Hand-over note: motor assembly for a wafer spin rinse dryer

The customer builds dryers that rinse a cassette of wafers in deionized water and spin it dry under warm nitrogen. They need the motor assembly that bolts to the back of the bowl, turns the carousel and holds it upright for unloading. They take 300 a year.

**Duty**
- 300 to 2,500 rpm, 1 N m continuous, axis level.
- Loaded carousel: 150 N, 100 mm in front of the bowl face.
- During unloading the carousel stays within 1 degree of upright against 5 N m. If air fails, it must come free.
- Rotating parts balanced to ISO 21940, G2.5.

**Fits to**
- Bowl: four 1/4 inch socket screws on a 125 mm circle, at 60, 120, 240 and 300 degrees.
- Carousel spigot: 19 mm by 30 mm, for a 19.05 mm socket, bored 8.2 mm, with a front recess 12.7 mm wide and 10 mm deep for one screw head. Its end has four notches 3.1 mm wide and 5.5 mm deep on a 7.4 mm radius, at 0, 70, 180 and 290 degrees.
- Their three-phase amplifier: 160 V bus, 2 A rms a phase. It wants three 5 V commutation signals, one home signal, and a speed signal whose hertz equal the rpm. 14-pole circular connector, shell 17, on a short lead.
- Dry air at 4 bar, 4.8 at most, by 1.6 mm bore tube; nitrogen, 25 l/min at 0.3 bar, by 3.2 mm bore tube.

**Room**
- 280 mm behind the bowl face, 450 mm with the rear panel off; within 100 mm of the axis, and 170 mm in a strip 60 mm wide straight below. The lead hangs free.
- 11 kg at most, for one fitter.

**Surroundings**
- Water and gas at 20 to 80 °C on the bowl side. Nothing wetted may rust or shed, and no water may reach the bearings.
- The outside is wiped with water and dilute alcohol.
- Sensors must be reachable with the unit on the dryer.

**Cost**
- Factory cost 1,500 euro, with at most 10,000 euro of tooling.

## Design

**What the overhung carousel does to the shaft**

The carousel hangs in front of everything I can support, so the front bearing goes as near the bowl as the seals allow. Its middle is 32 mm behind the bowl face and the rear bearing's is 143 mm further back. The front bearing then carries 150 × 275 / 143 = 290 N and the rear one 140 N. Both are small for a 6205 and a 6005, rated at about 14 and 10 kN; their 25 mm bore comes from the shaft, which must hold a 19 mm spigot inside its nose.

Behind its lead-in, the nose is thinnest at the O-ring groove, with 1.74 mm of wall. If it took the whole moment, 16 N m on a section modulus of 684 mm³ would give 23 MPa.

**Motor on the carousel's own axis**

A belt drive would let me buy a standard motor. But an 89 mm motor beside a 64 mm bearing hub reaches 32 + 89 = 121 mm from the axis, and I have 100 mm; the strip below is only 60 mm wide. A belt also sheds dust. So the rotor sits on the carousel shaft, between the two bearings.

The frame is a 316L flange at the bowl, an aluminium bell for each bearing, and a steel shell between them, clamped by four M4 tie rods. Stainless bells would need no separate flange material, but they would add about 1.4 kg and break the 11 kg limit.

**A motor to suit 160 V and 2 A**

The stator has 18 slots and the rotor 6 poles, one slot per pole and phase. The rotor is 50 mm across in a 51.2 mm bore, which leaves 0.6 mm all round. At 1.2 N m over a 70 mm stack the shear on the rotor surface is 4.4 kPa. I keep it modest because the closed shroud gives little cooling.

Nine coils of 29 turns should give about 58 V rms a phase at 2,800 rpm, an estimate still to be tested. Then torque is 3 × 58 × 2 / 293 = 1.19 N m, and the line peak is 58 × √6 = 142 V, under the bus.

Such a motor cogs every 20 degrees. I split the magnets into three rows, 6.7 degrees apart, instead of skewing the stator slots, which would twist the winding's path. The three cores are identical: each has three keyways and goes on the key by a different one. A 0.4 mm stainless sleeve holds the magnets; at 2,800 rpm it sees under 3 MPa.

**Keeping water off the front bearing**

A lip seal alone would face the water and wear with it. I put a PTFE labyrinth in front and feed the nitrogen into it. Once the ring is pressed in, the gap round the shaft is about 0.25 mm, or 20 mm², so 25 l/min leaves toward the bowl at about 21 m/s. The lip seal behind closes the way to the bearing and runs on 0.05 mm of polished hard chrome. Anything that passes it drains through a slot in the bell, a channel in the flange and a hollow plug at the lowest point.

**A carousel joint that can be renewed**

Four 3 mm pins in the socket floor drive the carousel. Their uneven angles allow one position only. The single screw could go into a thread cut in the shaft, but a galled thread would then scrap a ground, balanced part. It goes into a separate retainer rod, which runs through the shaft and bears on a 60 degree taper at the rear. O-rings at the spigot and the screw head keep the thread dry. An acetal blank fills the socket until the carousel is fitted.

**Holding it upright**

The motor could hold position, but it has 1.2 N m against the 5 N m asked. A brake would hold the torque but not find the angle. I use an air plunger that enters a notch in an 80 mm steel disc. The lead-ins catch the notch from 4 degrees off.

- The 28 mm piston gives 616 mm² × 0.4 MPa = 246 N. In the notch the spring takes 96 N of it.
- Air at a second port and the spring withdraw the plunger. The spring's 5.35 N/mm over 11 mm leaves 59 N at rest, against an estimated 20 N of seal drag, so it works without air if nothing loads the pin sideways.
- Withdrawn, the pin clears the disc by 1.5 mm.

The cylinder points straight down, the only side with room for its 152 mm reach.

**Signals without an encoder**

I expect a bought encoder to cost more than the pieces it replaces. Three Hall latches read a six-pole ferrite ring for commutation. A 1 mm toothed disc with 60 gaps gives hertz equal to rpm. One gap is deeper, and a second optical switch, 3 mm nearer the axis, sees only that one as home.

**A shell that can be wiped**

Painted steel, bearings and boards sit inside a clear PVC shroud and a tinted PVC cover. An acetal carrier keeps the PVC off the warm bells. The cover pushes over a 5 mm silicone cord squeezed 10% and pulls off by hand, which opens the optical switches on the dryer.

**Making 300 a year**

The tooling limit rules out a lamination die, although 300 stators need 42,000 sheets; they are laser-cut and bonded. Flange, bells, shaft and plastic rings are turned. Each bell's bearing seat and shell spigot are cut in one chucking, so they run true. The positioner blocks are milled from square bar and anodised. The rear plate, toothed disc and sensor brackets are laser-cut.

I buy bearings, seals, circlips, O-rings, optical switches, fittings, connector, and a 130 °C thermal switch for the winding.

**Order of assembly**

1. Wind and varnish the stack, then bond it into the shell.
2. Build the shaft with retainer, cores, magnets and sleeve; put the discs on to balance it, and take them off again; press on the rear bearing.
3. Bond and clip the front bearing into its bell, then press in the rotor.
4. Lower the stator over it; fit wiring, tie rods, wave washer and rear bell.
5. Fit the flange with its seals, then the gasket.
6. Fit plate, carrier, Hall board and discs. Turn the shell to trim the timing and lock the rod nuts.
7. Slide on the shroud; fit the optical sensors and positioner, tightened with the plunger in the notch.
8. Fit blank, bolt and cover.

**Check against the brief**

- Speed and torque: 1.19 N m at 2 A by estimate, with room to 2,800 rpm. To be tested, with seal drag and winding temperature.
- Carousel load: met. 23 MPa in the nose, at the O-ring and circlip grooves alike; even a notch factor of 4 gives 92 MPa, against a fatigue strength of about 190 MPa for annealed 316L.
- Upright within 1 degree: play each way is 0.24 degrees at the plunger and 0.39 at the carousel's notches, 0.63 in all. The rest is for setting; to be tested.
- Free when air fails: the spring gives 96 N in the notch and 59 N at rest, against about 20 N of seal drag plus friction from any side load on the pin. At 5 N m and a friction coefficient of 0.2 that adds some 64 N, and the 84 N could hold the pin once the spring has fallen to 83 N. A stronger spring has to be worked out, then tested.
- Balance G2.5: to be tested on each rotor.
- Bowl, carousel, amplifier and tube connections: met, except for the filters on the signal lines, which are missed. Nitrogen flow at 0.3 bar: to be tested.
- Room: met. 248.5 mm deep, 89 mm radius at the purge barb, 152 mm below and there within 26 mm of the strip's middle.
- Mass: met by sum, about 10 kg: flange 2.4, stator and shell 2.7, rotor 2.4, bells and plate 0.9, plastics 0.9, the rest 0.7.
- No rust on wetted parts: met, with stainless steels, hard chrome, PTFE, FKM and acetal. Shedding at the seal lip and dry bearings: to be tested.
- Wiping: the PVC and anodising bear it, but the openings for barb, cable and positioner are not sealed. They need drip guards, or a wet test that shows the boards stay dry.
- Bowl side at 80 °C: not shown. Rotor and shroud temperatures have to be worked out, to choose the magnet grade and to keep the PVC under about 60 °C.
- Sensor access: met with the cover off. The Hall board's inner screw is 45 mm from the axis, so its 5.6 mm head clears the rim of the 80 mm disc by 45 − 2.8 − 40 = 2.2 mm, and the board slides out from under the discs. At 36 mm the screw would be under the rim, and the discs would have to come off first. The board now overhangs this screw by 34 mm; whether that keeps the latches steady has to be tested.
- Cost and tooling: not costed; prices for pieces, labour and tooling have to be summed before release. Stock material, laser-cut laminations and the toothed disc serve them.

Weak spots that remain:

- A late catch at 4.8 bar may jolt the shaft with about 56 N m, an estimate. The disc key would then press its keyway with some 210 MPa over its straight 8 mm, above the yield of annealed 316L. The four drive pins would see some 270 MPa in shear if they share it evenly, and only screw friction keeps the positioner from shifting. Before release the disc needs a second key, the carousel hardened drive pins and the positioner dowels, then a test. The connection sheet packed with each unit must also make it a condition that the air valve is interlocked with the speed and home signals, so that it opens only at standstill on the home gap and shuts if a nudge moves the rotor off it; the dryer's control has to provide that, and the customer has yet to agree to it.
- The plunger has no switch. The drive must nudge the rotor and watch the home signal.
- The bowl screws go in through plate and carrier with the cover off, on a long key that must hold them.
- The cover needs about 120 N, so two hands.
- Signals share a short unscreened lead with the motor phases, so every signal line needs a filter. This is missed: the resistor and capacitor for each line have to be worked out to suit the amplifier's inputs, then proved with the motor under load.

The model below doesn't have the signal filters yet, nor the stronger spring, second key, hardened pins and dowels.

design.py (build123d, millimetres) builds the pieces and their assembly, and ends with product, the parts list, where each made piece names the folder of its shop programs. Its other words: bodies: what moves as one, the first standing still; joins: how the copies of a body hold; joints: a tree, each at 0 in the pose drawn; after: joints that move first; holds_by: the pair that keeps a setting, or hand, or load; stops: copies that meet at the end of a range; springs: their two ends; order: each copy with the way it comes from, and how far; show: about six seconds of the product at work; comes_out: pulls right out; along: threaded on before the wire is fixed; part_of: the larger machine; in_place: wound, tied or threaded where it sits; yearly: how many are made in a year; spec: the ratings, loads, sizes and flows of such a product; harnesses: wires and cables with their ends, holds and runs, cut to length. Part 1 of 2:

FILE: design.py
"""Spin rinse dryer motor assembly: brushless direct drive with purged flange, sensors and air positioner."""
import math

from build123d import *


PITCH = {3: 0.5, 4: 0.7, 5: 0.8, 6.35: 1.27, 16: 1.5}
TAP_DRILL = {3: 2.5, 4: 3.3, 5: 4.2, 6.35: 5.1, 16: 14.5}
CLEARANCE = {3: 3.4, 4: 4.3, 5: 5.5}
LOOSE_HOLE = 4.5  # for M4 where a piece is aligned or grows with heat
EDGE = 0.5  # usual chamfer
TAP_DEPTH = 12.5  # blind threads
PORT, PORT_TAP, PORT_IN = 5, 7.5, 5  # gas ports: M5, which also takes 10-32 barbs

# Mounting flange; its face and bolt circle mate with the dryer's bowl
GASKET_R, GASKET_W, GASKET_T, SEAT_W, SEAT_DEPTH = 26, 5, 3, 7.5, 2.4  # squeezed 20% when the flange meets the bowl
FLANGE_D, FLANGE_T, FLANGE_H, FLANGE_BLEND = 149, 12.5, 26, 1.2
BOLT_R, BOLT_ANGLES = 62.5, (60, 120, 240, 300)
RECESS_D, RECESS_DEPTH, BOLT_HOLE = 12.7, 6.5, 7  # for 1/4 inch socket screws
ACCESS_D = 13  # these screws and their key pass through plate and carrier
PURGE_Z = 7
LIP_T, LIP_BORE, SEAL_D, SEAL_W = 2.5, 27, 40, 7
PILOT_D, PILOT_H, BACKING_BORE, BACKING_T = 60, 5, 36, 1.5
FLANGE_SCREW_R, FLANGE_SCREW_SEAT, FLANGE_SCREW_RECESS = 36.5, 10, 10
LAB_L = FLANGE_H - PILOT_H - SEAL_W - LIP_T  # labyrinth
LAB_BORE, LAB_FEED_Z, LAB_FEED_D = 25.6, 8.35, 2
LAB_CHANNEL = (SEAL_D - 3, 3.6, 6)  # grooves are (root diameter, from, wide)
LAB_GROOVES = [(28, 1.5, 1.3), (28, 4.3, 1.3), (28, LAB_FEED_Z - 1.25, 2.5)]

# Motor housing
BELL_D, BELL_T = 114, 10
REAR_T, SPIGOT_H, SHELL_BORE = 17, 4, 80
HUB_D, HUB_H, BEARING_SINK = 64, 18.5, 2  # front bearing hub
VENT_R, VENT_D, WEEP_W, WEEP_DEPTH = 36.5, 4, 5, 3.2  # drain behind the lip seal, lowest on the dryer
SHELL_D, SHELL_L = 88.9, 134.5  # 3 inch pipe
ROD_D, ROD_R, ROD_L, ROD_IN, ROD_THREAD, NUT_THREAD = 4, 50.8, 165, 9, 41, 12
GLAND_Z, EARTH_Z, CABLE_D = 151, 153, 7.4
GLAND_SEAT, GLAND_SPOT = SHELL_D / 2 - 1.2, 23  # spot face
EARTH_SEAT = SHELL_BORE / 2 - 2.53  # the ring terminal lies between two nuts
JOURNAL = 25  # sealed bearings 6205 and 6005 on k5 seats
FRONT_OD, FRONT_W, REAR_OD, REAR_W, WAVE_H = 52, 15, 47, 12, 2.2
FRONT_SEAT = FRONT_OD + 0.03  # the ring is bonded, so that it can't creep when the bell is warm
REGISTER_D, REGISTER_H, PLATE_SCREW_R = 40, 3, 49
WIRE_R, WIRE_ANGLE, WIRE_HOLE = 32, 25, 11.5  # passes the signal lead with its plug

# Stator and rotor: 18 slots, 6 poles
STACK_D, STACK_BORE, STACK_L, STACK_Z, SLOTS, STACK_NOTCH = 82, 51.2, 70, 60, 18, 3
SLOT_AT, SLOT_R, SLOT_MOUTH, SLOT_FROM, WEDGE_AT, WEDGE_TO = 32.2, 3.4, 2, 26.7, 29.4, 31.5
WEDGE_R = SLOT_R - (SLOT_AT - WEDGE_AT) * math.sin(math.pi / SLOTS)
LINER_T, CUFF, END_TURN_H, END_TURN_D, END_TURN_BORE = 0.25, 2, 10, 75, 53.5
POLES, CORE_BORE, CORE_D, MAGNET_D, MAGNET_W, RIB_W, RIB_H = 6, 30, 43, 48.9, 20, 1.5, 1
ROWS, ROW_L, CORE_KEY = (-1, 0, 1), 24, (4, 63, 2.5)  # keys are (wide, long, depth in the shaft), DIN 6885
SKEW = 360 / SLOTS / len(ROWS)  # rows of magnets a third of a slot apart cancel each other's cogging
ROW_TURN = 360 / len(ROWS) + SKEW  # from one keyway of a core to the next
ROTOR_L, ROTOR_MID = len(ROWS) * ROW_L, STACK_Z + STACK_L / 2
SLEEVE_D, SLEEVE_T, END_RING_T = 50, 0.4, 3
SLEEVE_L = ROTOR_L + 2 * END_RING_T
SLEEVE_Z = ROTOR_MID - SLEEVE_L / 2
CHROME = 0.05  # hard chrome on the seal track
GROUND = (JOURNAL - 0.02 - 2 * CHROME, JOURNAL + 0.01, CORE_BORE - 0.04)  # seal track, bearing seats, bonded core seat

# Shaft and coupling. The carousel's 3/4 inch spigot fills the socket, and its notches take the drive pins. The head of the
# 5/16 inch shoulder bolt lies inside the spigot, so the bolt and both O-rings stand as drawn when the carousel replaces the blank
NOSE_Z, SHAFT_L, SHAFT_BORE, COLLAR_ON_SHAFT = 1, 223, 10.2, 32
LEAD_D, LEAD_L = 22.5, 2.5  # lead-in for the seal's lip, DIN 3760
SOCKET_D, SOCKET_DEPTH, SPIGOT_GRIP, SPIGOT_HOLE, SPIGOT_RECESS = 19.05, 30, 20, 8.2, 12.7
DOWEL_D, DRIVE_R, DRIVE_IN, DRIVE_OUT = 3, 7.4, 5, 5
DRIVE_ANGLES = (0, 70, 180, 290)  # the pins share the jolt of indexing; uneven, so that the carousel fits one way only
CROSS_PIN_Z, CROSS_PIN_L, CROSS_HOLE = 194, 24, 3.5  # keeps the retainer in and from turning, and leaves the pull to its taper
TAPER_D, TAPER_ANGLE = 15.5, 30
TAPER_L = (TAPER_D - SHAFT_BORE) / 2 / math.tan(math.radians(TAPER_ANGLE))
RETAINER_D, RETAINER_L, RETAINER_HEAD, RETAINER_TAP = 10, 187, 6, 20
RETAINER_Z = NOSE_Z + SHAFT_L - RETAINER_L
BOLT_THREAD, BOLT_THREAD_L, SHOULDER_D, SHOULDER_L = 6.35, 19, 7.94, 23  # 1/4-20 UNC
BOLT_HEAD_D, BOLT_HEAD_H, BOLT_KEY, BOLT_KEY_DEPTH = SPIGOT_RECESS - 0.1, 8, 5, 4
BOLT_Z = NOSE_Z + SOCKET_DEPTH - SPIGOT_GRIP
DISC_SEAT, DISC_KEY, KEY_Z = 22, (6, 14, 3.5), 206.5
KEYWAY_TO, CORE_KEYWAY_TO = DISC_SEAT / 2 + 2.8, CORE_BORE / 2 + 1.8

# Discs and sensors
DISC_Z, DISC_H, DISC_D, DISC_T, DISC_STEP_D = 199, 17, 80, 6.5, 62
DISC_HUB_D, RING_D, RING_T, RING_FLAT, DISC_SCREW_R, DISC_TAP = 32, 46, 2.5, 14, 27, 6
SET_SCREW_Z, SET_SCREW_L = KEY_Z - DISC_Z, 16
NOTCH_W, NOTCH_DEPTH, NOTCH_R, NOTCH_LEAD = 8.2, 7, 2.5, 1.5
TACH_T, TEETH, GAP_W, GAP_DEPTH, HOME_DEPTH = 1, 60, 2, 3, 6
TACH_ANGLE, HOME_ANGLE, BEAM_OFF = 200, 160, 8.3  # BEAM_OFF: from board to light beam
BOARD_T, SENSOR_W, SENSOR_H, SENSOR_BELOW = 1.6, 24, 27, 8
SENSOR_HOLES, SENSOR_TRIM = [(-8, 15), (8, 15)], 4  # slots in the bracket trim the beam to the notch
SPACER_L, BRACKET_W, BRACKET_H, BRACKET_FOOT, BRACKET_T = 12, 36, 28.5, 13, 1.5
FOOT_HOLES = [(8.5, -14), (8.5, 14)]
HALL_W, HALL_FROM, HALL_TO, HALL_CUT, HALL_R, HALL_LIFT = 36, 11, 75, 16.5, 20, 2
HALL_HOLES, HALL_SOCKET_Y = [(0, 45), (0, 71)], 62  # both screws lie outside the discs' rim, so that the board slides out from under them
CLIP_AT, CLIP_REACH, CLIP_BORE = (57, 42), 8, 3.2

# Plate, collar, shroud and cover
PLATE_D, PLATE_T = 156, 5
NUT_HOLE, WIRE_SLOT_L, COLLAR_RECESS = 12, 25, 6.5
LEDGE_D, LEDGE_H, CARRIER_SCREW_R, CARRIER_ANGLES, INSERT_D, INSERT_L = 158.4, 3, 68, (0, 135, 225), 5, 8
COLLAR_D, COLLAR_H = 175, 15.5
TUBE_D, TUBE_BORE, CEMENT_GAP = 165, 159, 0.4
BARB_NOTCH = (12.7, 13)  # wide, high
CABLE_NOTCH = (20, 50)
COVER_H, COVER_SLOT, COVER_SLOT_X, COVER_SLOT_R = 66, (50.8, 60), -3.5, 4
LID_T, LID_RECESS = 6, 3

# Positioner; lengths run outward from the motor's axis
BLOCK, CYLINDER_AT, CYLINDER_L, HOUSING_L, CAP_T = 38.1, 44, 74, 27, 3
CORNERS = [(16, 16), (-16, -16)]
AIR_PORTS, AIR_PORT_UP = (39.5, 69), 14.5
BLOCK_SCREWS, BLOCK_RECESS = [(x, z) for x in (-12, 12) for z in (8, 24)], (8, 7.5)  # wide, deep
AIR_BORE, AIR_FLOOR, STROKE, GUIDE_D, MOUTH_D, MOUTH_DEPTH = 28, 36, 7, 12, 30, 8
CHAMBER_D, TAIL_HOLE, CUP_D, CUP_L, CUP_FLOOR, CLIP_ROOM = 18, 9, 22, 14, 3.5, (15, 1.5)
STUB_H, CAP_STUB_H, STUB_PLAY, GLAND_W, GLAND_DEPTH, SCREW_GLAND_D = 2, 6, 0.1, 2, 1.2, 8.5
PLUNGER_AT, PIN_D, PIN_L, TAIL_TAP = DISC_D / 2 + 1.5, 8, 9, 16.5
PISTON_AT = CYLINDER_AT + AIR_FLOOR + STROKE
HOUSING_AT = CYLINDER_AT + CYLINDER_L
CAP_AT = HOUSING_AT + HOUSING_L
PISTON_L, PISTON_BOSS, PISTON_LAND = HOUSING_AT - CUP_L - PISTON_AT, 18, (7, 16)
SPRING_D, SPRING_WIRE, SPRING_L, SPRING_FREE, WASHER_T = 16, 1.8, 26, 37, 1.2
SPRING_AT = HOUSING_AT - CUP_L + CUP_FLOOR
PLUNGER_L = SPRING_AT + SPRING_L - PLUNGER_AT

# Heights over the floor
FACE_Z = GASKET_T - SEAT_DEPTH
BELL_Z = FACE_Z + FLANGE_H
SHELL_Z = BELL_Z + BELL_T
REAR_Z = SHELL_Z + SHELL_L
PLATE_Z = REAR_Z + REAR_T
DECK_Z = PLATE_Z + PLATE_T
FRONT_BEARING_Z, REAR_BEARING_Z = BELL_Z - BEARING_SINK, REAR_Z - BEARING_SINK
COLLAR_Z, CARRIER_Z = REAR_Z - COLLAR_RECESS, REAR_Z - LEDGE_H
COVER_Z = COLLAR_Z + COLLAR_H
SHROUD_L = REAR_Z - FACE_Z - 1  # ends clear of the bowl
TURNS_Z = STACK_Z + STACK_L + CUFF + END_TURN_H
BEAM_Z = DISC_Z + RING_T + TACH_T / 2
PLUNGER_Z = DECK_Z + BLOCK / 2

# Grooves for circlips (DIN 472, 471) and O-rings
BELL_GROOVE = (55, FRONT_W - BEARING_SINK, 2.15)
NOSE_GROOVE, DISC_GROOVE = (23.9, FRONT_BEARING_Z - NOSE_Z - 1.3, 1.3), (21, DISC_Z + DISC_H - NOSE_Z, 1.3)
TAIL_GROOVE = (7.6, PISTON_AT + PISTON_L - PLUNGER_AT, 0.9)
ROD_GROOVE, STEM_GROOVE, PISTON_GROOVE = (9.5, 30, 2), (5.6, 53, 2), (23.55, 10, 3.15)
HEAD_GROOVE, SOCKET_GROOVE = (10.3, -4, 2), (21.4, 4, 2)
COVER_GROOVE = (150, COVER_Z - CARRIER_Z - 0.8, 5.5)  # its ring presses the collar down, and grips the cover lightly enough for a hand
THREAD_RELIEF = (4.7, SHOULDER_L, 2.65)

# Connector at the cable's end
HEEL, BOOT_L, BOOT_LEG, PLUG_RISE, PLUG_TURN, LEG_RISE = (93, 0, 5.6), 48, 17, 49, 20, 24
PLUG_TAIL = 15  # backshell inside the boot


def radial(r, angle, *z):
    return (r * math.cos(math.radians(angle)), r * math.sin(math.radians(angle)), *z)


def circle(r, count, start=45):
    return [radial(r, start + 360 * i / count) for i in range(count)]


BOLTS = [radial(BOLT_R, a) for a in BOLT_ANGLES]
PLATE_SCREWS = [radial(PLATE_SCREW_R, a) for a in BOLT_ANGLES]
RODS, FLANGE_SCREWS, CARRIER_SCREWS = circle(ROD_R, 4), circle(FLANGE_SCREW_R, 4), [radial(CARRIER_SCREW_R, a) for a in CARRIER_ANGLES]
DRIVE_PINS = [radial(DRIVE_R, a) for a in DRIVE_ANGLES]
DISC_SCREWS = circle(DISC_SCREW_R, 3, 90)
BLOCK_HOLES = [(x, -CYLINDER_AT - z) for x, z in BLOCK_SCREWS]
# The speed beam crosses all gaps of the toothed disc, the home beam only the deep one
SENSORS = [(TACH_ANGLE, (DISC_D - GAP_DEPTH) / 2 + BEAM_OFF), (HOME_ANGLE, (DISC_D - GAP_DEPTH - HOME_DEPTH) / 2 + BEAM_OFF)]
BRACKETS = [Rot(Z=a) * Pos(r + BOARD_T + SPACER_L, 0, DECK_Z) for a, r in SENSORS]
BRACKET_HOLES = [tuple((b * Pos(*h)).position)[:2] for b in BRACKETS for h in FOOT_HOLES]
UP = (Align.CENTER, Align.CENTER, Align.MIN)


# Features, added to the piece that is being built
def boss(d, low, high, mode=Mode.ADD):
    with Locations((0, 0, low)):
        Cylinder(d / 2, high - low, align=UP, mode=mode)


def bore(d, low, high):
    boss(d, low, high, Mode.SUBTRACT)


def taper(d_low, d_high, low, high, mode=Mode.ADD):
    with Locations((0, 0, low)):
        Cone(d_low / 2, d_high / 2, high - low, align=UP, mode=mode)


def recess(root, low, width):
    bore(root, low, low + width)


def groove(d, root, low, width):
    recess(d, low, width)
    boss(root, low, low + width)


def tapped(size, depth):
    """Blind thread, drilled three pitches deeper."""
    Hole(size / 2, depth)
    Hole(TAP_DRILL[size] / 2, depth + 3 * PITCH[size])


def hexagon(flats, low, high, mode=Mode.ADD):
    corners = [radial(flats / math.sqrt(3), 60 * i, low) for i in range(6)]
    extrude(Face(Wire.make_polygon(corners)), high - low, dir=(0, 0, 1), mode=mode)


def rims(piece, *places):
    """The round edges at these (diameter, height)."""
    return [e for e in piece.edges().filter_by(GeomType.CIRCLE) for d, z in places
            if abs(2 * e.radius - d) < 1e-4 and (e.arc_center - Vector(0, 0, z)).length < 1e-4]


def side(r, angle, z):
    """Plane on a round wall: x along the wall, y up, z outward."""
    return Plane(radial(r, angle, z), x_dir=radial(1, angle + 90, 0), z_dir=radial(1, angle, 0))


# Flange and seals
def make_gasket():
    with BuildPart() as gasket:
        with BuildSketch():
            Circle(GASKET_R + GASKET_W / 2)
            Circle(GASKET_R - GASKET_W / 2, mode=Mode.SUBTRACT)
        extrude(amount=GASKET_T)
    return gasket.part


def make_flange(blend=FLANGE_BLEND):
    floor = FLANGE_H - PILOT_H
    with BuildPart() as flange:
        boss(FLANGE_D, 0, FLANGE_T)
        boss(BELL_D, FLANGE_T, FLANGE_H)
        groove(2 * GASKET_R + SEAT_W, 2 * GASKET_R - SEAT_W, 0, SEAT_DEPTH)
        bore(LIP_BORE, 0, LIP_T)
        bore(SEAL_D, LIP_T, floor)
        bore(PILOT_D, floor, FLANGE_H)
        chamfer(rims(flange, (FLANGE_D, 0), (FLANGE_D, FLANGE_T), (BELL_D, FLANGE_H), (PILOT_D, FLANGE_H), (SEAL_D, floor)), EDGE)
        if blend:
            fillet(rims(flange, (BELL_D, FLANGE_T)), blend)
        with Locations(BOLTS):
            Hole(BOLT_HOLE / 2)
            bore(RECESS_D, FLANGE_T - RECESS_DEPTH, FLANGE_H)  # also scallops the boss
        with Locations(FLANGE_SCREWS):
            Hole(CLEARANCE[5] / 2)
            bore(FLANGE_SCREW_RECESS, 0, FLANGE_SCREW_SEAT)
        with Locations(side(FLANGE_D / 2, 270, PURGE_Z)):
            Hole(PORT / 2, PORT_TAP)
            Hole(TAP_DRILL[PORT] / 2, FLANGE_D / 2)  # nitrogen to the labyrinth
        with BuildSketch(Plane.XY.offset(floor)):  # weep channel
            SlotCenterPoint((0, -PILOT_D / 2), (0, -VENT_R), WEEP_W)
        extrude(amount=PILOT_H, mode=Mode.SUBTRACT)
    return flange.part


def make_labyrinth():
    d = SEAL_D + 0.1
    with BuildPart() as ring:
        boss(d, 0, LAB_L)
        chamfer(rims(ring, (d, 0)), EDGE)
        groove(d, *LAB_CHANNEL)  # spreads the gas round the ring
        Hole(LAB_BORE / 2)
        for sizes in LAB_GROOVES:
            recess(*sizes)
        with Locations([side(SEAL_D / 2, a, LAB_FEED_Z) for a in range(0, 360, 90)]):
            Hole(LAB_FEED_D / 2, 8)
    return ring.part


# Motor housing
def make_front_bell():
    pilot, spigot = PILOT_D - 0.05, STACK_D - 0.05
    low, top = 0.3 - PILOT_H, BELL_T + SPIGOT_H
    with BuildPart() as bell:
        boss(pilot, low, 0)
        boss(BELL_D, 0, BELL_T)
        boss(spigot, BELL_T, top)
        boss(HUB_D, top, HUB_H)
        Hole(BACKING_BORE / 2)  # keeps lip seal and labyrinth in the flange
        bore(FRONT_OD - 6, low + BACKING_T, HUB_H)
        bore(FRONT_SEAT, -BEARING_SINK, HUB_H)
        recess(*BELL_GROOVE)
        chamfer(rims(bell, (pilot, low), (BELL_D, 0), (BELL_D, BELL_T), (spigot, top), (HUB_D, HUB_H), (FRONT_SEAT, HUB_H)), EDGE)
        with Locations(RODS):
            Hole(ROD_D / 2)
        with Locations(FLANGE_SCREWS):
            Hole(5 / 2)
        with Locations(side(BELL_D / 2, 270, BELL_T / 2)):  # drain port
            Hole(PORT / 2, PORT_TAP)
            Hole(TAP_DRILL[PORT] / 2, BELL_D / 2 - VENT_R + VENT_D)
        with Locations((0, -VENT_R)):
            bore(VENT_D, 0, BELL_T / 2)
        with Locations((0, 0, low)):
            Box(WEEP_W, VENT_R, WEEP_DEPTH, align=(Align.CENTER, Align.MAX, Align.MIN), mode=Mode.SUBTRACT)
    return bell.part


def make_shell():
    step = STACK_Z + STACK_L - SHELL_Z  # locates the stack
    with BuildPart() as shell:
        boss(SHELL_D, 0, SHELL_L)
        Hole(SHELL_BORE / 2)
        bore(STACK_D, 0, step)
        chamfer(rims(shell, (STACK_D, 0), (SHELL_BORE, SHELL_L)), EDGE)
        for angle, z, thread in (0, GLAND_Z, 16), (180, EARTH_Z, 3):
            with Locations(side(SHELL_D / 2, angle, z - SHELL_Z)):
                Hole(thread / 2, 10)
        with Locations(side(GLAND_SEAT, 0, GLAND_Z - SHELL_Z)):
            bore(GLAND_SPOT, 0, 2)
    return shell.part


def make_rear_bell():
    spigot, top = SHELL_BORE - 0.05, REAR_T + REGISTER_H
    with BuildPart() as bell:
        boss(spigot, -SPIGOT_H, 0)
        boss(BELL_D, 0, REAR_T)
        boss(REGISTER_D, REAR_T, top)
        Hole(JOURNAL / 2 + 1)
        bore(REAR_OD, -SPIGOT_H, REAR_W + WAVE_H - BEARING_SINK)
        chamfer(rims(bell, (spigot, -SPIGOT_H), (REAR_OD, -SPIGOT_H), (BELL_D, 0), (BELL_D, REAR_T), (REGISTER_D, top)), EDGE)
        with Locations(RODS):
            Hole(CLEARANCE[ROD_D] / 2)
        with Locations(radial(WIRE_R, WIRE_ANGLE)), Locations(Pos(Z=REAR_T), Pos(Z=-SPIGOT_H) * Rot(X=180)):
            CounterSinkHole(WIRE_HOLE / 2, WIRE_HOLE / 2 + 1, counter_sink_angle=90)
        with Locations((0, 0, REAR_T)), Locations(PLATE_SCREWS):
            tapped(5, TAP_DEPTH)
    return bell.part


def make_tie_rod():
    with BuildPart() as rod:
        boss(ROD_D, 0, ROD_L)
        chamfer(rims(rod, (ROD_D, 0), (ROD_D, ROD_L)), EDGE)
    return rod.part


# Stator
def slot_face(inset, start):
    """Pear slot between parallel teeth, from radius start outward."""
    half, r = 180 / SLOTS, SLOT_R - inset
    x, y = radial(r, 90 + half)
    x += SLOT_AT
    neck = y - (x - start) * math.tan(math.radians(half))
    with BuildSketch() as slot:
        with BuildLine():
            Polyline((x, y), (start, neck), (start, -neck), (x, -y))
            ThreePointArc((x, -y), (SLOT_AT + r, 0), (x, y))
        make_face()
    return slot.sketch


def coil_face(inset):
    """The slot."""
    flank = 90 + 180 / SLOTS
    with BuildSketch() as coil:
        with BuildLine():
            back = CenterArc((SLOT_AT, 0), SLOT_R - inset, -flank, 2 * flank)
            front = CenterArc((WEDGE_AT, 0), WEDGE_R - inset, flank, 360 - 2 * flank)
            Line(back @ 1, front @ 0)
            Line(front @ 1, back @ 0)
        make_face()
    return coil.sketch


def wedge_face():
    with BuildSketch() as cap:
        add(coil_face(LINER_T))
        add(coil_face(2 * LINER_T), mode=Mode.SUBTRACT)
        Rectangle(2 * WEDGE_TO, 2 * SLOT_R, mode=Mode.INTERSECT)
    return cap.sketch


def make_stator_stack():
    with BuildPart() as stack:
        with BuildSketch():
            Circle(STACK_D / 2 - 0.1)  # bond gap
            Circle(STACK_BORE / 2, mode=Mode.SUBTRACT)
            slot = slot_face(0, SLOT_FROM)
            with PolarLocations(0, SLOTS):
                add(slot, mode=Mode.SUBTRACT)
            with PolarLocations(SLOT_FROM, SLOTS):
                Rectangle(4, SLOT_MOUTH, mode=Mode.SUBTRACT)
            with Locations((0, STACK_D / 2)):  # datum of the winding; bonded square to the gland, in line with the middle Hall latch
                Circle(STACK_NOTCH / 2, mode=Mode.SUBTRACT)
        extrude(amount=STACK_L)
    return stack.part


def make_slot_liner():
    with BuildPart() as liner:
        with BuildSketch(Plane.XY.offset(-CUFF)):
            add(slot_face(0, SLOT_FROM + LINER_T))
            add(slot_face(LINER_T, SLOT_FROM), mode=Mode.SUBTRACT)
        extrude(amount=STACK_L + 2 * CUFF)
    return liner.part


def make_slot_wedge():
    """A cap of film whose legs lap inside the liner's."""
    with BuildPart() as wedge:
        with BuildSketch(Plane.XY.offset(-CUFF)):
            add(wedge_face())
        extrude(amount=STACK_L + 2 * CUFF)
    return wedge.part


def make_winding():
    """Three phases in star, one slot a pole and phase, with laced end turns."""
    copper = coil_face(LINER_T) - wedge_face()
    with BuildPart() as winding:
        with BuildSketch(Plane.XY.offset(-CUFF)):
            with PolarLocations(0, SLOTS):
                add(copper)
        extrude(amount=STACK_L + 2 * CUFF, dir=(0, 0, 1))
        with BuildSketch(Plane.XY.offset(-CUFF - END_TURN_H), Plane.XY.offset(STACK_L + CUFF)):
            Circle(END_TURN_D / 2)
            Circle(END_TURN_BORE / 2, mode=Mode.SUBTRACT)
        extrude(amount=END_TURN_H)
    return winding.part


# Rotor; both keys lie in one plane, which times the Hall ring to the magnets
DISC_KEY_SEAT = side(DISC_SEAT / 2 - DISC_KEY[2], 0, KEY_Z).location
CORE_KEY_SEAT = side(CORE_BORE / 2 - CORE_KEY[2], 0, ROTOR_MID).location
KEYS = [(DISC_KEY_SEAT, DISC_KEY), (CORE_KEY_SEAT, CORE_KEY)]


def make_shaft():
    front, rear, disc, core = FRONT_BEARING_Z - NOSE_Z, REAR_BEARING_Z - NOSE_Z, DISC_Z - NOSE_Z, SLEEVE_Z - NOSE_Z
    (nose, journal, core_seat), disc_seat = GROUND, DISC_SEAT - 0.04
    with BuildPart() as shaft:
        low = LEAD_L
        taper(LEAD_D, nose, 0, low)
        for d, high in [(nose, front), (journal, front + FRONT_W), (COLLAR_ON_SHAFT, core), (core_seat, core + SLEEVE_L + 1),
                        (CORE_BORE - 1.5, rear), (journal, rear + REAR_W + 1), (JOURNAL - 0.5, disc), (disc_seat, SHAFT_L)]:
            boss(d, low, high)
            low = high
        taper(core_seat, CORE_BORE - 1.5, core + SLEEVE_L + 1, core + SLEEVE_L + 3)  # lead-ins of the fits
        taper(journal, JOURNAL - 0.5, rear + REAR_W + 1, rear + REAR_W + 3)
        groove(journal, *NOSE_GROOVE)
        groove(disc_seat, *DISC_GROOVE)
        Hole(SHAFT_BORE / 2)
        bore(SOCKET_D, 0, SOCKET_DEPTH)
        recess(*SOCKET_GROOVE)
        taper(SHAFT_BORE, TAPER_D, SHAFT_L - TAPER_L, SHAFT_L, Mode.SUBTRACT)
        chamfer(rims(shaft, (SOCKET_D, 0), (disc_seat, SHAFT_L)), EDGE)
        with Locations(DRIVE_PINS):
            bore(DOWEL_D, SOCKET_DEPTH, SOCKET_DEPTH + DRIVE_IN + 1)
        with Locations(side(0, 0, CROSS_PIN_Z - NOSE_Z)):
            Hole(DOWEL_D / 2)
        for floor, (wide, long, _) in KEYS:
            with BuildSketch(Pos(Z=-NOSE_Z) * floor):
                SlotOverall(long, wide, rotation=90)
            extrude(amount=wide, mode=Mode.SUBTRACT)
    return shaft.part


def tube(d, inner, length, lead=0):
    with BuildPart() as ring:
        boss(d, 0, length)
        Hole(inner / 2)
        if lead:
            chamfer(rims(ring, (inner, 0)), lead)
    return ring.part


def make_rotor_core(hole=CORE_BORE):
    """Carries one row of magnets between its ribs; each row goes on the key by another keyway."""
    with BuildPart() as core:
        with BuildSketch():
            Circle(CORE_D / 2)
            with PolarLocations(CORE_D / 2, POLES, 180 / POLES):
                Rectangle(2 * RIB_H, RIB_W)
            Circle(hole / 2, mode=Mode.SUBTRACT)
            with Locations([Rot(Z=row * ROW_TURN) for row in ROWS]):
                Rectangle(CORE_KEYWAY_TO, CORE_KEY[0] + 0.1, align=(Align.MIN, Align.CENTER), mode=Mode.SUBTRACT)
            with Locations((-CORE_BORE / 2, 0)):  # marks the middle row's keyway, opposite
                Circle(1, mode=Mode.SUBTRACT)
        extrude(amount=ROW_L / 2, both=True)
    return core.part


def make_end_ring():
    return tube(MAGNET_D, CORE_BORE + 0.1, END_RING_T, EDGE)


def make_rotor_sleeve():
    return tube(SLEEVE_D, SLEEVE_D - 2 * SLEEVE_T, SLEEVE_L)


def make_magnet():
    with BuildPart() as magnet:
        with BuildSketch():
            Circle(MAGNET_D / 2)
            Circle(CORE_D / 2 + 0.05, mode=Mode.SUBTRACT)  # bond gap
            Rectangle(MAGNET_D, MAGNET_W, align=(Align.MIN, Align.CENTER), mode=Mode.INTERSECT)
        extrude(amount=(ROW_L - 0.5) / 2, both=True)
    return magnet.part


def make_retainer():
    cone = RETAINER_L - TAPER_L * (TAPER_D - RETAINER_D) / (TAPER_D - SHAFT_BORE)
    with BuildPart() as rod:
        boss(RETAINER_D, 0, cone)
        taper(RETAINER_D, TAPER_D, cone, RETAINER_L)
        boss(TAPER_D, RETAINER_L, RETAINER_L + RETAINER_HEAD)
        chamfer(rims(rod, (RETAINER_D, 0), (TAPER_D, RETAINER_L + RETAINER_HEAD)), EDGE)
        tapped(BOLT_THREAD, RETAINER_TAP)
        with Locations(side(0, 0, CROSS_PIN_Z - RETAINER_Z)):
            Hole(CROSS_HOLE / 2)
    return rod.part


def make_socket_blank():
    """Has the sizes of the carousel's spigot; it shuts the socket for the leak test and for shipping."""
    d, notch = SOCKET_D - 0.05, DRIVE_OUT + 0.5
    with BuildPart() as blank:
        boss(d, 0, SOCKET_DEPTH)
        Hole(SPIGOT_HOLE / 2)
        bore(SPIGOT_RECESS, 0, SOCKET_DEPTH - SPIGOT_GRIP)
        chamfer(rims(blank, (d, SOCKET_DEPTH), (SPIGOT_RECESS, 0)), 2 * EDGE)  # leads over the O-rings
        with BuildSketch(Plane.XY.offset(SOCKET_DEPTH)), Locations([Rot(Z=a) for a in DRIVE_ANGLES]):
            SlotCenterPoint((SOCKET_D / 2, 0), (DRIVE_R, 0), DOWEL_D + 0.1)
        extrude(amount=-notch, mode=Mode.SUBTRACT)
    return blank.part


def make_shoulder_bolt():
    tip = SHOULDER_L + BOLT_THREAD_L
    with BuildPart() as bolt:
        boss(BOLT_HEAD_D, -BOLT_HEAD_H, 0)
        boss(SHOULDER_D, 0, SHOULDER_L)
        boss(BOLT_THREAD, SHOULDER_L, tip)
        groove(BOLT_THREAD, *THREAD_RELIEF)
        groove(BOLT_HEAD_D, *HEAD_GROOVE)
        chamfer(rims(bolt, (BOLT_HEAD_D, 0), (BOLT_HEAD_D, -BOLT_HEAD_H)), EDGE)
        chamfer(rims(bolt, (BOLT_THREAD, tip)), 0.9)
        hexagon(BOLT_KEY, -BOLT_HEAD_H, BOLT_KEY_DEPTH - BOLT_HEAD_H, Mode.SUBTRACT)
        bore(BOLT_KEY, -BOLT_HEAD_H, BOLT_KEY_DEPTH + 1 - BOLT_HEAD_H)  # chip room
    return bolt.part


# Discs and sensors
def notch_face():
    with BuildSketch() as notch:
        with Locations((0, -DISC_D / 2)):
            RectangleRounded(NOTCH_W, 2 * NOTCH_DEPTH, NOTCH_R)
        with Locations((0, -DISC_D / 2 - NOTCH_R)):
            RegularPolygon(NOTCH_W / 2 + NOTCH_LEAD + NOTCH_R, 4)  # leads the plunger in
    return notch.sketch


def make_index_disc():
    step, rim, notch = RING_T + TACH_T, DISC_H - DISC_T, notch_face()
    with BuildPart() as disc:
        boss(DISC_HUB_D, 0, step)
        boss(DISC_STEP_D, step, rim)
        boss(DISC_D, rim, DISC_H)
        Hole(DISC_SEAT / 2)
        chamfer(rims(disc, (DISC_HUB_D, 0), (DISC_SEAT, 0), (DISC_D, rim), (DISC_D, DISC_H)), EDGE)
        with BuildSketch(Plane.XY.offset(rim)):
            add(notch)
        extrude(amount=DISC_T, mode=Mode.SUBTRACT)
        Box(KEYWAY_TO, DISC_KEY[0], DISC_H, align=(Align.MIN, Align.CENTER, Align.MIN), mode=Mode.SUBTRACT)  # DIN 6885 keyway
        with Locations((0, 0, step)), Locations(DISC_SCREWS):
            tapped(3, DISC_TAP)
        with Locations((-RING_FLAT, 0)):  # flat for the magnet ring
            Box(DISC_HUB_D, DISC_HUB_D, RING_T, align=(Align.MAX, Align.CENTER, Align.MIN), mode=Mode.SUBTRACT)
        with Locations(side(0, 0, SET_SCREW_Z)):  # set screw over the key
            bore(4, 0, DISC_D / 2)
    return disc.part


def make_toothed_disc():
    with BuildPart() as disc:
        with BuildSketch():
            Circle(DISC_D / 2)
            Circle(DISC_HUB_D / 2 + 0.05, mode=Mode.SUBTRACT)
            with PolarLocations(DISC_D / 2, TEETH, HOME_ANGLE):
                Rectangle(2 * GAP_DEPTH, GAP_W, mode=Mode.SUBTRACT)
            with PolarLocations(DISC_D / 2, 1, HOME_ANGLE):
                Rectangle(2 * HOME_DEPTH, GAP_W, mode=Mode.SUBTRACT)
            with Locations(DISC_SCREWS):
                Circle(CLEARANCE[3] / 2, mode=Mode.SUBTRACT)
        extrude(amount=TACH_T)
    return disc.part


def make_magnet_ring():
    """Six poles on its face; the flat in its bore keeps them in line with the rotor's middle row."""
    with BuildPart() as ring:
        with BuildSketch():
            Circle(RING_D / 2)
            with BuildSketch(mode=Mode.SUBTRACT):
                Circle(DISC_HUB_D / 2 + 0.15)
                split(bisect_by=Plane.YZ.offset(-RING_FLAT - 0.1))
        extrude(amount=RING_T)
    return ring.part


def make_hall_board():
    with BuildPart() as board:
        with BuildSketch():
            with Locations((0, HALL_FROM)):
                Rectangle(HALL_W, HALL_TO - HALL_FROM, align=(Align.CENTER, Align.MIN))
            Circle(HALL_CUT, mode=Mode.SUBTRACT)
            with Locations(HALL_HOLES):
                Circle(3.2 / 2, mode=Mode.SUBTRACT)
        extrude(amount=BOARD_T)
    return board.part


def make_sensor_board():
    with BuildPart() as board:
        with BuildSketch():
            with Locations((0, -SENSOR_BELOW)):
                Rectangle(SENSOR_W, SENSOR_H, align=(Align.CENTER, Align.MIN))
            with Locations(SENSOR_HOLES):
                Circle(3.2 / 2, mode=Mode.SUBTRACT)
        extrude(amount=BOARD_T)
    return board.part


def make_sensor_bracket():
    t = BRACKET_T
    with BuildPart() as bracket:
        with BuildSketch(Plane.XZ):
            with BuildLine():
                FilletPolyline((0, BRACKET_H), (0, 0), (BRACKET_FOOT, 0), radius=2 * t)
                FilletPolyline((t, BRACKET_H), (t, t), (BRACKET_FOOT, t), radius=t)
                Line((0, BRACKET_H), (t, BRACKET_H))
                Line((BRACKET_FOOT, 0), (BRACKET_FOOT, t))
            make_face()
        extrude(amount=BRACKET_W / 2, both=True)
        with Locations(FOOT_HOLES):
            Hole(CLEARANCE[3] / 2)
        with BuildSketch(side(0, 0, BEAM_Z - DECK_Z)), Locations(SENSOR_HOLES):
            SlotCenterToCenter(SENSOR_TRIM, CLEARANCE[3])
        extrude(amount=t, mode=Mode.SUBTRACT)
    return bracket.part


# Plate, collar, shroud and cover
def make_rear_plate():
    with BuildPart() as plate:
        with BuildSketch():
            Circle(PLATE_D / 2)
            Circle(REGISTER_D / 2 + 0.2, mode=Mode.SUBTRACT)
            with Locations(RODS):
                Circle(NUT_HOLE / 2, mode=Mode.SUBTRACT)  # room for a socket
            with Locations(BOLTS):
                Circle(ACCESS_D / 2, mode=Mode.SUBTRACT)
            with PolarLocations(WIRE_R - WIRE_HOLE / 2 + WIRE_SLOT_L / 2, 1, WIRE_ANGLE):
                SlotOverall(WIRE_SLOT_L, WIRE_HOLE, mode=Mode.SUBTRACT)
        extrude(amount=PLATE_T)
        with Locations(CARRIER_SCREWS):
            Hole(LOOSE_HOLE / 2)
        with Locations(BLOCK_HOLES):
            Hole(4 / 2)
        with Locations(PLATE_SCREWS):
            Hole(CLEARANCE[5] / 2)
        with Locations(*BRACKET_HOLES, *HALL_HOLES, CLIP_AT):
            Hole(3 / 2)
    return plate.part


def access_face(angle, wide=ACCESS_D):
    with BuildSketch() as way:
        SlotCenterPoint(radial(BELL_D / 2, angle), radial(BOLT_R, angle), wide)
    return way.sketch


def make_carrier():
    """The dark ring under the plate; it keeps the PVC of collar, shroud and cover off the warm metal."""
    top = PLATE_Z - CARRIER_Z
    with BuildPart() as carrier:
        boss(LEDGE_D, 0, LEDGE_H)
        boss(PLATE_D, LEDGE_H, top)
        groove(PLATE_D, *COVER_GROOVE)
        Hole(BELL_D / 2 + 0.3)
        with Locations(CARRIER_SCREWS):
            bore(INSERT_D, top - INSERT_L - 1.5, top)
        with BuildSketch():
            add([access_face(a) for a in BOLT_ANGLES])
        extrude(amount=top, mode=Mode.SUBTRACT)
    return carrier.part


def make_collar():
    """With the shroud it slides off over the plate, once cover, positioner and O-ring are off."""
    with BuildPart() as collar:
        boss(COLLAR_D, 0, COLLAR_H)
        Hole(PLATE_D / 2 + 0.3)
        bore(TUBE_D + CEMENT_GAP, 0, COLLAR_RECESS)
        chamfer(rims(collar, (COLLAR_D, 0), (COLLAR_D, COLLAR_H)), EDGE)
    return collar.part


def make_shroud():
    with BuildPart() as shroud:
        boss(TUBE_D, 0, SHROUD_L)
        Hole(TUBE_BORE / 2)
        chamfer(rims(shroud, (TUBE_D, 0), (TUBE_D, SHROUD_L)), EDGE)
        for angle, (wide, high) in (270, BARB_NOTCH), (0, CABLE_NOTCH):
            with BuildSketch(side(TUBE_D / 2, angle, 0)):
                SlotOverall(2 * high, wide, rotation=90)
            extrude(amount=-10, mode=Mode.SUBTRACT)
    return shroud.part


def make_cover_wall():
    wide, high = COVER_SLOT
    with BuildPart() as wall:
        boss(TUBE_D, 0, COVER_H)
        Hole(TUBE_BORE / 2)
        chamfer(rims(wall, (TUBE_D, COVER_H)), EDGE)
        chamfer(rims(wall, (TUBE_BORE, 0)), 2 * EDGE)  # leads over the O-ring
        with BuildSketch(side(TUBE_D / 2, 270, 0)):
            with Locations((COVER_SLOT_X, 0)):  # off centre, to pass the air fittings
                RectangleRounded(wide, 2 * high, COVER_SLOT_R)
        extrude(amount=-15, mode=Mode.SUBTRACT)
    return wall.part


def make_cover_lid():
    with BuildPart() as lid:
        boss(COLLAR_D, 0, LID_T)
        bore(TUBE_D + CEMENT_GAP, 0, LID_RECESS)
        chamfer(rims(lid, (COLLAR_D, 0), (COLLAR_D, LID_T)), EDGE)
    return lid.part


# Positioner
def make_cylinder():
    mouth = CYLINDER_L - MOUTH_DEPTH
    with BuildPart() as block:
        Box(BLOCK, BLOCK, CYLINDER_L, align=UP)
        Hole(GUIDE_D / 2)
        bore(AIR_BORE, AIR_FLOOR, CYLINDER_L)
        taper(AIR_BORE, MOUTH_D, mouth - (MOUTH_D - AIR_BORE) / 2 / math.tan(math.radians(30)), mouth, Mode.SUBTRACT)
        bore(MOUTH_D, mouth, CYLINDER_L)  # the piston's O-ring passes the outer port free
        bore(MOUTH_D + 2 * GLAND_W, CYLINDER_L - GLAND_DEPTH, CYLINDER_L)
        chamfer(rims(block, (GUIDE_D, AIR_FLOOR)), EDGE)
        with Locations((0, 0, CYLINDER_L)), Locations(CORNERS):
            tapped(4, TAP_DEPTH)
        with Locations([Pos(-BLOCK / 2, AIR_PORT_UP, z) * Rot(Y=-90) for z in AIR_PORTS]):
            Hole(PORT / 2, PORT_TAP)
            Hole(TAP_DRILL[PORT] / 2, BLOCK / 2)  # meets the bore at its top
        with Locations([Pos(x, BLOCK / 2, z) * Rot(X=-90) for x, z in BLOCK_SCREWS]):
            CounterBoreHole(LOOSE_HOLE / 2, BLOCK_RECESS[0] / 2, BLOCK_RECESS[1])
    return block.part


def make_spring_housing():
    room, deep = CLIP_ROOM
    with BuildPart() as housing:
        Box(BLOCK, BLOCK, HOUSING_L, align=UP)
        boss(MOUTH_D - STUB_PLAY, -STUB_H, 0)
        boss(CUP_D, -CUP_L, 0)  # seats the spring and stops the piston
        Hole(TAIL_HOLE / 2)
        recess(room, -CUP_L, deep)
        bore(CHAMBER_D, CUP_FLOOR - CUP_L, HOUSING_L)
        bore(CHAMBER_D + 2 * GLAND_W, HOUSING_L - GLAND_DEPTH, HOUSING_L)
        with Locations(CORNERS):
            Hole(CLEARANCE[4] / 2)
    return housing.part


def make_end_cap():
    with BuildPart() as cap:
        Box(BLOCK, BLOCK, CAP_T, align=UP)
        boss(CHAMBER_D - STUB_PLAY, -CAP_STUB_H, 0)
        Hole(5 / 2)  # a longer screw jacks the plunger in, to lock the shaft without air
        bore(SCREW_GLAND_D, CAP_T - GLAND_DEPTH, CAP_T)
        with Locations(CORNERS):
            Hole(CLEARANCE[4] / 2)
    return cap.part


def make_plunger():
    rod, tail = GUIDE_D - 0.08, PIN_D - 0.04
    shoulder = PISTON_AT - PLUNGER_AT
    with BuildPart() as plunger:
        boss(PIN_D, 0, PIN_L)
        boss(rod, PIN_L, shoulder)
        boss(tail, shoulder, PLUNGER_L)
        groove(rod, *ROD_GROOVE)
        for sizes in STEM_GROOVE, TAIL_GROOVE:
            groove(tail, *sizes)
        chamfer(rims(plunger, (PIN_D, 0)), NOTCH_LEAD)
        chamfer(rims(plunger, (rod, PIN_L), (tail, PLUNGER_L)), EDGE)
        with Locations((0, 0, PLUNGER_L)):  # the tail screw catches before the spring bears, and draws it down
            tapped(5, TAIL_TAP)
    return plunger.part


def make_piston():
    land = AIR_BORE - 0.2
    with BuildPart() as piston:
        boss(PISTON_BOSS, 0, PISTON_L)  # its ends are the stops and keep the ports clear
        boss(land, *PISTON_LAND)
        groove(land, *PISTON_GROOVE)
        Hole(PIN_D / 2)
        chamfer(rims(piston, (PIN_D, 0), *[(land, z) for z in PISTON_LAND]), EDGE)
    return piston.part


def make_return_spring():
    return tube(SPRING_D, SPRING_D - 2 * SPRING_WIRE, SPRING_L)


# Bought parts
def screw(d, length, head_d, head_h, round_off, drive, key=0):
    with BuildPart() as part:
        boss(d, -length, 0)
        boss(head_d, 0, head_h)
        fillet(rims(part, (head_d, head_h)), round_off)
        if drive == "hex":
            hexagon(key, 0.4 * head_h, head_h, Mode.SUBTRACT)
        elif drive == "slot":
            with Locations((0, 0, head_h)):
                Box(head_d, 0.3 * d, head_h, mode=Mode.SUBTRACT)
        else:
            with BuildSketch(Plane.XZ, Plane.YZ):
                Polygon((-0.15 * d, 0.3 * head_h), (0.15 * d, 0.3 * head_h), (d / 2, head_h), (-d / 2, head_h), align=None)
            extrude(amount=0.11 * d, both=True, mode=Mode.SUBTRACT)
    return part.part


def set_screw(d, length, key, deep):
    with BuildPart() as part:
        boss(d, -length, 0)
        chamfer(rims(part, (d, 0)), EDGE)
        hexagon(key, -deep, 0, Mode.SUBTRACT)
    return part.part


def make_drive_pin():
    with BuildPart() as pin:
        boss(DOWEL_D, 0, DRIVE_IN + DRIVE_OUT)
        chamfer(pin.edges().filter_by(GeomType.CIRCLE), 0.3)
    return pin.part


def make_insert():
    with BuildPart() as insert:
        boss(INSERT_D, -INSERT_L, 0)
        Hole(4 / 2)
    return insert.part


def nut(d, flats, high, insert=0):
    with BuildPart() as part:
        hexagon(flats, 0, high)
        if insert:
            taper(0.94 * flats, 0.8 * flats, high, high + insert)
        Hole(d / 2)
    return part.part


def bearing(d, ring, wide):
    """Outer ring with its balls, and inner ring with their track."""
    with BuildPart() as outer:
        boss(d, 0, wide)
        Hole(ring / 2 + 0.25)
        boss(d, wide / 2 - 2, wide / 2 + 2)
        Hole(ring / 2 - 0.98)
    with BuildPart() as inner:
        boss(ring, 0, wide)
        groove(ring, ring - 2, wide / 2 - 2.02, 4.04)
        Hole(JOURNAL / 2)
    return outer.part, inner.part


def o_ring(inner, cord):
    with BuildPart() as ring:
        Torus((inner + cord) / 2, cord / 2)
    return ring.part


def circlip(d, inner, thick, gap, lug_r=0, lug=0):
    with BuildPart() as clip:
        with BuildSketch():
            Circle(d / 2)
            Circle(inner / 2, mode=Mode.SUBTRACT)
            Rectangle(d, gap, align=(Align.MIN, Align.CENTER), mode=Mode.SUBTRACT)
            if lug:
                turn = math.degrees(math.asin((gap + 0.8 * lug) / 2 / lug_r))
                with Locations(radial(lug_r, turn), radial(lug_r, -turn)):
                    Circle(lug / 2)
                    Circle(lug / 5, mode=Mode.SUBTRACT)
        extrude(amount=thick)
    return clip.part


def make_wave_washer():
    wave = (WAVE_H - 0.6) / 2
    edges = [Edge.make_spline([radial(d / 2, a, wave + radial(wave, 3 * a)[0]) for a in range(0, 360, 10)], periodic=True) for d in (39.2, 46.6)]
    with BuildPart() as washer:
        extrude(Face.make_surface_from_curves(*edges), amount=0.6, dir=(0, 0, 1))
    return washer.part


def make_lip_seal():
    r, out = JOURNAL / 2 - 0.1, SEAL_D / 2
    with BuildPart() as seal:
        with BuildSketch(Plane.XZ):  # open toward the purge
            Polygon((out, 0), (out, SEAL_W), (r + 1.5, SEAL_W), (r + 1.5, 5), (r, 2.5), (r, 1.5), (r + 1.5, 0.5), (r + 2.5, 1), (r + 2.5, 5),
                    (out - 2, 5), (out - 2, 0), align=None)
        revolve(axis=Axis.Z)
    return seal.part


def shaft_key(wide, long):
    with BuildPart() as part:
        with BuildSketch():
            SlotOverall(long, wide, rotation=90)
        extrude(amount=wide)
    return part.part


def make_purge_barb():
    with BuildPart() as barb:
        boss(PORT, -PORT_IN, 0)
        hexagon(6.35, 0, 3)
        boss(3.2, 3, 9)
        taper(4.6, 3, 9, 14.5)  # for tube of 1/8 inch bore
        Hole(1)
    return barb.part


def make_air_elbow():
    with BuildPart() as elbow:
        boss(PORT, -PORT_IN, 0)
        hexagon(6.35, 0, 2.4)
        boss(4.4, 2.4, 6.4)
        fillet(rims(elbow, (4.4, 6.4)), 1.2)
        with Locations(side(0, 0, 4.3)):
            boss(2.2, 0, 5)
            taper(3, 2, 5, 8)  # for tube of 1/16 inch bore
            bore(1.4, 0, 8)
        bore(2, -PORT_IN, 5.2)
    return elbow.part


def make_slot_sensor():
    with BuildPart() as sensor:
        with BuildSketch(Plane.YZ):
            Rectangle(13, 10.5, align=(Align.CENTER, Align.MAX))
            with Locations((0, -2.5)):
                Rectangle(5, 8, align=(Align.CENTER, Align.MAX), mode=Mode.SUBTRACT)
        extrude(amount=3, both=True)
    return sensor.part


def make_wire_clip():
    with BuildPart() as clip:
        with BuildSketch(Plane.XZ):
            with Locations((4, 0)):
                Rectangle(CLIP_REACH + 4, 2, align=(Align.MAX, Align.MIN))
            with Locations((-CLIP_REACH, CLIP_BORE / 2 + 1)):
                Circle(CLIP_BORE / 2 + 1)
                Circle(CLIP_BORE / 2, mode=Mode.SUBTRACT)
        extrude(amount=4, both=True)
        Hole(CLEARANCE[3] / 2)
    return clip.part


def make_gland():
    with BuildPart() as gland:
        boss(16, -5, 8)
        hexagon(19, 0, 5.5)
        hexagon(19, 7, 17)
        boss(18.5, 17, 23)
        fillet(rims(gland, (18.5, 23)), 3.5)
        Hole(CABLE_D / 2)
    return gland.part


def make_connector():
    """Free-hanging circular plastic receptacle, shell 17, with its backshell."""
    with BuildPart() as plug:
        boss(22.5, -PLUG_TAIL, 0)
        boss(25, 0, 9)
        with PolarLocations(12.5, 10):  # grip ribs
            boss(2.4, 0.5, 8.5)
        hexagon(26.5, 9, 27)
        taper(26, 22, 27, 31)
        boss(22, 31, 38.5)
        hexagon(28, 38.5, 41)
        boss(29.5, -PLUG_TAIL, 41, Mode.INTERSECT)  # blunts the corners of backshell and flange
        boss(25, 41, 51)
        for z in 42.5, 46, 49.5:  # coupling thread
            boss(27.5, z, z + 1.5)
        bore(21, 41, 51)
        with Locations(circle(2.9, 4) + circle(7.4, 10)):
            boss(1.6, 41, 48)
    return plug.part


def make_boot():
    with BuildPart() as boot:
        with BuildSketch(Plane.XZ):
            with BuildLine():
                Polyline((12.5, 33), (12.5, BOOT_L), (0, BOOT_L), (0, 0), (8.5, 0))
                TangentArc((12.5, 33), (8.5, 0), tangent=(0, -1))
            make_face()
        revolve(axis=Axis.Z)
        taper(15, 12, 0, 1.5, Mode.SUBTRACT)  # the fold at its heel
        with Locations(LEG):
            boss(11, 0, BOOT_LEG)
            bore(CABLE_D, 0, BOOT_LEG)
        taper(12, 22.5, 3, BOOT_L - PLUG_TAIL, Mode.SUBTRACT)
        bore(22.5, BOOT_L - PLUG_TAIL, BOOT_L)
    return boot.part


LEG = Pos(0, 0, 7.5) * Rot(Z=-35) * Rot(Y=PLUG_RISE + LEG_RISE - 180)
BOOT = Pos(HEEL) * Rot(Z=PLUG_TURN) * Rot(Y=90 - PLUG_RISE)
BOARDS = [side(r, a, BEAM_Z).location for a, r in SENSORS]


def middle(sizes):
    _, low, width = sizes
    return low + width / 2


def at(z, place=(0, 0)):
    return Pos(*place, z)


def out(length, place=(0, 0)):
    """On the positioner's axis."""
    return side(length, 270, PLUNGER_Z).location * Pos(*place)


if __name__ == "__main__":
    down, drive_pin = Rot(X=180), make_drive_pin()
    rod, liner, wedge, magnet, end_ring = make_tie_rod(), make_slot_liner(), make_slot_wedge(), make_magnet(), make_end_ring()
    bracket, sensor_board, slot_sensor, elbow = make_sensor_bracket(), make_sensor_board(), make_slot_sensor(), make_air_elbow()
    flange_screw, plate_screw = screw(5, 25, 8.5, 5, 0.4, "hex", 4), screw(5, 16, 8.5, 5, 0.4, "hex", 4)
    bracket_screw, disc_screw = screw(3, 6, 5.5, 3, 0.3, "hex", 2.5), screw(3, 6, 5.7, 1.65, 1.4, "hex", 2)
    board_screw, sensor_screw = screw(3, 8, 5.6, 2.4, 1.2, "cross"), screw(3, 20, 5.6, 2.4, 1.2, "cross")
    cap_screw, cylinder_screw = screw(4, 40, 7.6, 2.8, 2.3, "slot"), screw(4, 35, 7, 4, 0.4, "hex", 3)
    carrier_screw, insert, core = screw(4, 12, 7.6, 2.2, 1.9, "hex", 2.5), make_insert(), make_rotor_core()
    rows = [at(ROTOR_MID + row * ROW_L) * Rot(Z=-row * ROW_TURN) for row in ROWS]
    rod_nut, lock_nut, short_spacer, long_spacer = nut(4, 7, 3.2), nut(3, 5.5, 2.4, 1.6), tube(6, 3.2, HALL_LIFT), tube(6, 3.2, SPACER_L)
    (front_outer, front_inner), (rear_outer, rear_inner) = bearing(FRONT_OD, 33.6, FRONT_W), bearing(REAR_OD, 32, REAR_W)
    posts = [b * Pos(*h) for b in BOARDS for h in SENSOR_HOLES]
    assembly = Compound(children=[
        at(0) * make_gasket(),  # Gasket-1
        at(FACE_Z) * make_flange(),  # Flange-1
        at(FACE_Z + LIP_T) * make_labyrinth(),  # Labyrinth-1
        at(FACE_Z + LIP_T + LAB_L) * make_lip_seal(),  # Lip seal-1
        side(FLANGE_D / 2, 270, FACE_Z + PURGE_Z).location * Rot(Z=30) * make_purge_barb(),  # Purge barb-1

        *[at(FACE_Z + FLANGE_SCREW_SEAT, p) * down * flange_screw for p in FLANGE_SCREWS],  # Flange screw
        at(BELL_Z) * make_front_bell(),  # Front bell-1
        side(BELL_D / 2, 270, BELL_Z + BELL_T / 2).location * set_screw(PORT, 6, 2.5, 6),  # Vent plug-1
        at(FRONT_BEARING_Z) * front_outer,  # Front bearing outer-1
        at(FRONT_BEARING_Z) * front_inner,  # Front bearing inner-1
        at(FRONT_BEARING_Z + FRONT_W) * circlip(55, 47, 2, 7.6, 24, 6.4),  # Bore circlip-1
        at(FRONT_BEARING_Z - 1.2) * circlip(29, 23.9, 1.2, 4.2, 14.2, 4.2),  # Shaft circlip-1
        at(SHELL_Z) * make_shell(),  # Shell-1
        at(STACK_Z) * make_stator_stack(),  # Stator stack-1
        *[at(STACK_Z) * p * liner for p in PolarLocations(0, SLOTS)],  # Slot liner
        *[at(STACK_Z) * p * wedge for p in PolarLocations(0, SLOTS)],  # Slot wedge
        at(STACK_Z) * make_winding(),  # Winding-1
        at(TURNS_Z, (0, -WIRE_R)) * Box(15, 7, 5, align=UP),  # Thermal switch-1
        side(GLAND_SEAT, 0, GLAND_Z).location * Rot(Z=30) * make_gland(),  # Gland-1
        side(SHELL_D / 2, 180, EARTH_Z).location * screw(3, 12, 5.6, 2.4, 1.2, "cross"),  # Earth screw-1
        side(EARTH_SEAT, 180, EARTH_Z).location * nut(3, 5.5, 2.4),  # Earth nut-1
        side(EARTH_SEAT - 0.8, 180, EARTH_Z).location * down * lock_nut,  # Earth lock nut-1
        *[at(SHELL_Z - ROD_IN, p) * rod for p in RODS],  # Tie rod
        *[at(PLATE_Z, p) * rod_nut for p in RODS],  # Rod nut
        at(REAR_Z) * make_rear_bell(),  # Rear bell-1
        at(REAR_BEARING_Z) * rear_outer,  # Rear bearing outer-1
        at(REAR_BEARING_Z) * rear_inner,  # Rear bearing inner-1
        at(REAR_BEARING_Z + REAR_W) * make_wave_washer(),  # Wave washer-1
        at(NOSE_Z) * make_shaft(),  # Shaft-1
        CORE_KEY_SEAT * shaft_key(*CORE_KEY[:2]),  # Core key-1
        *[row * core for row in rows],  # Rotor core
        *[at(z) * end_ring for z in (SLEEVE_Z, SLEEVE_Z + SLEEVE_L - END_RING_T)],  # End ring
        *[row * p * magnet for row in rows for p in PolarLocations(0, POLES)],  # Magnet
        at(SLEEVE_Z) * make_rotor_sleeve(),  # Rotor sleeve-1
        at(RETAINER_Z) * make_retainer(),  # Retainer-1
        side(-CROSS_PIN_L / 2, 0, CROSS_PIN_Z).location * circlip(DOWEL_D, 1.8, CROSS_PIN_L, 0.3),  # Cross pin-1
        *[at(NOSE_Z + SOCKET_DEPTH - DRIVE_OUT, p) * drive_pin for p in DRIVE_PINS],  # Drive pin
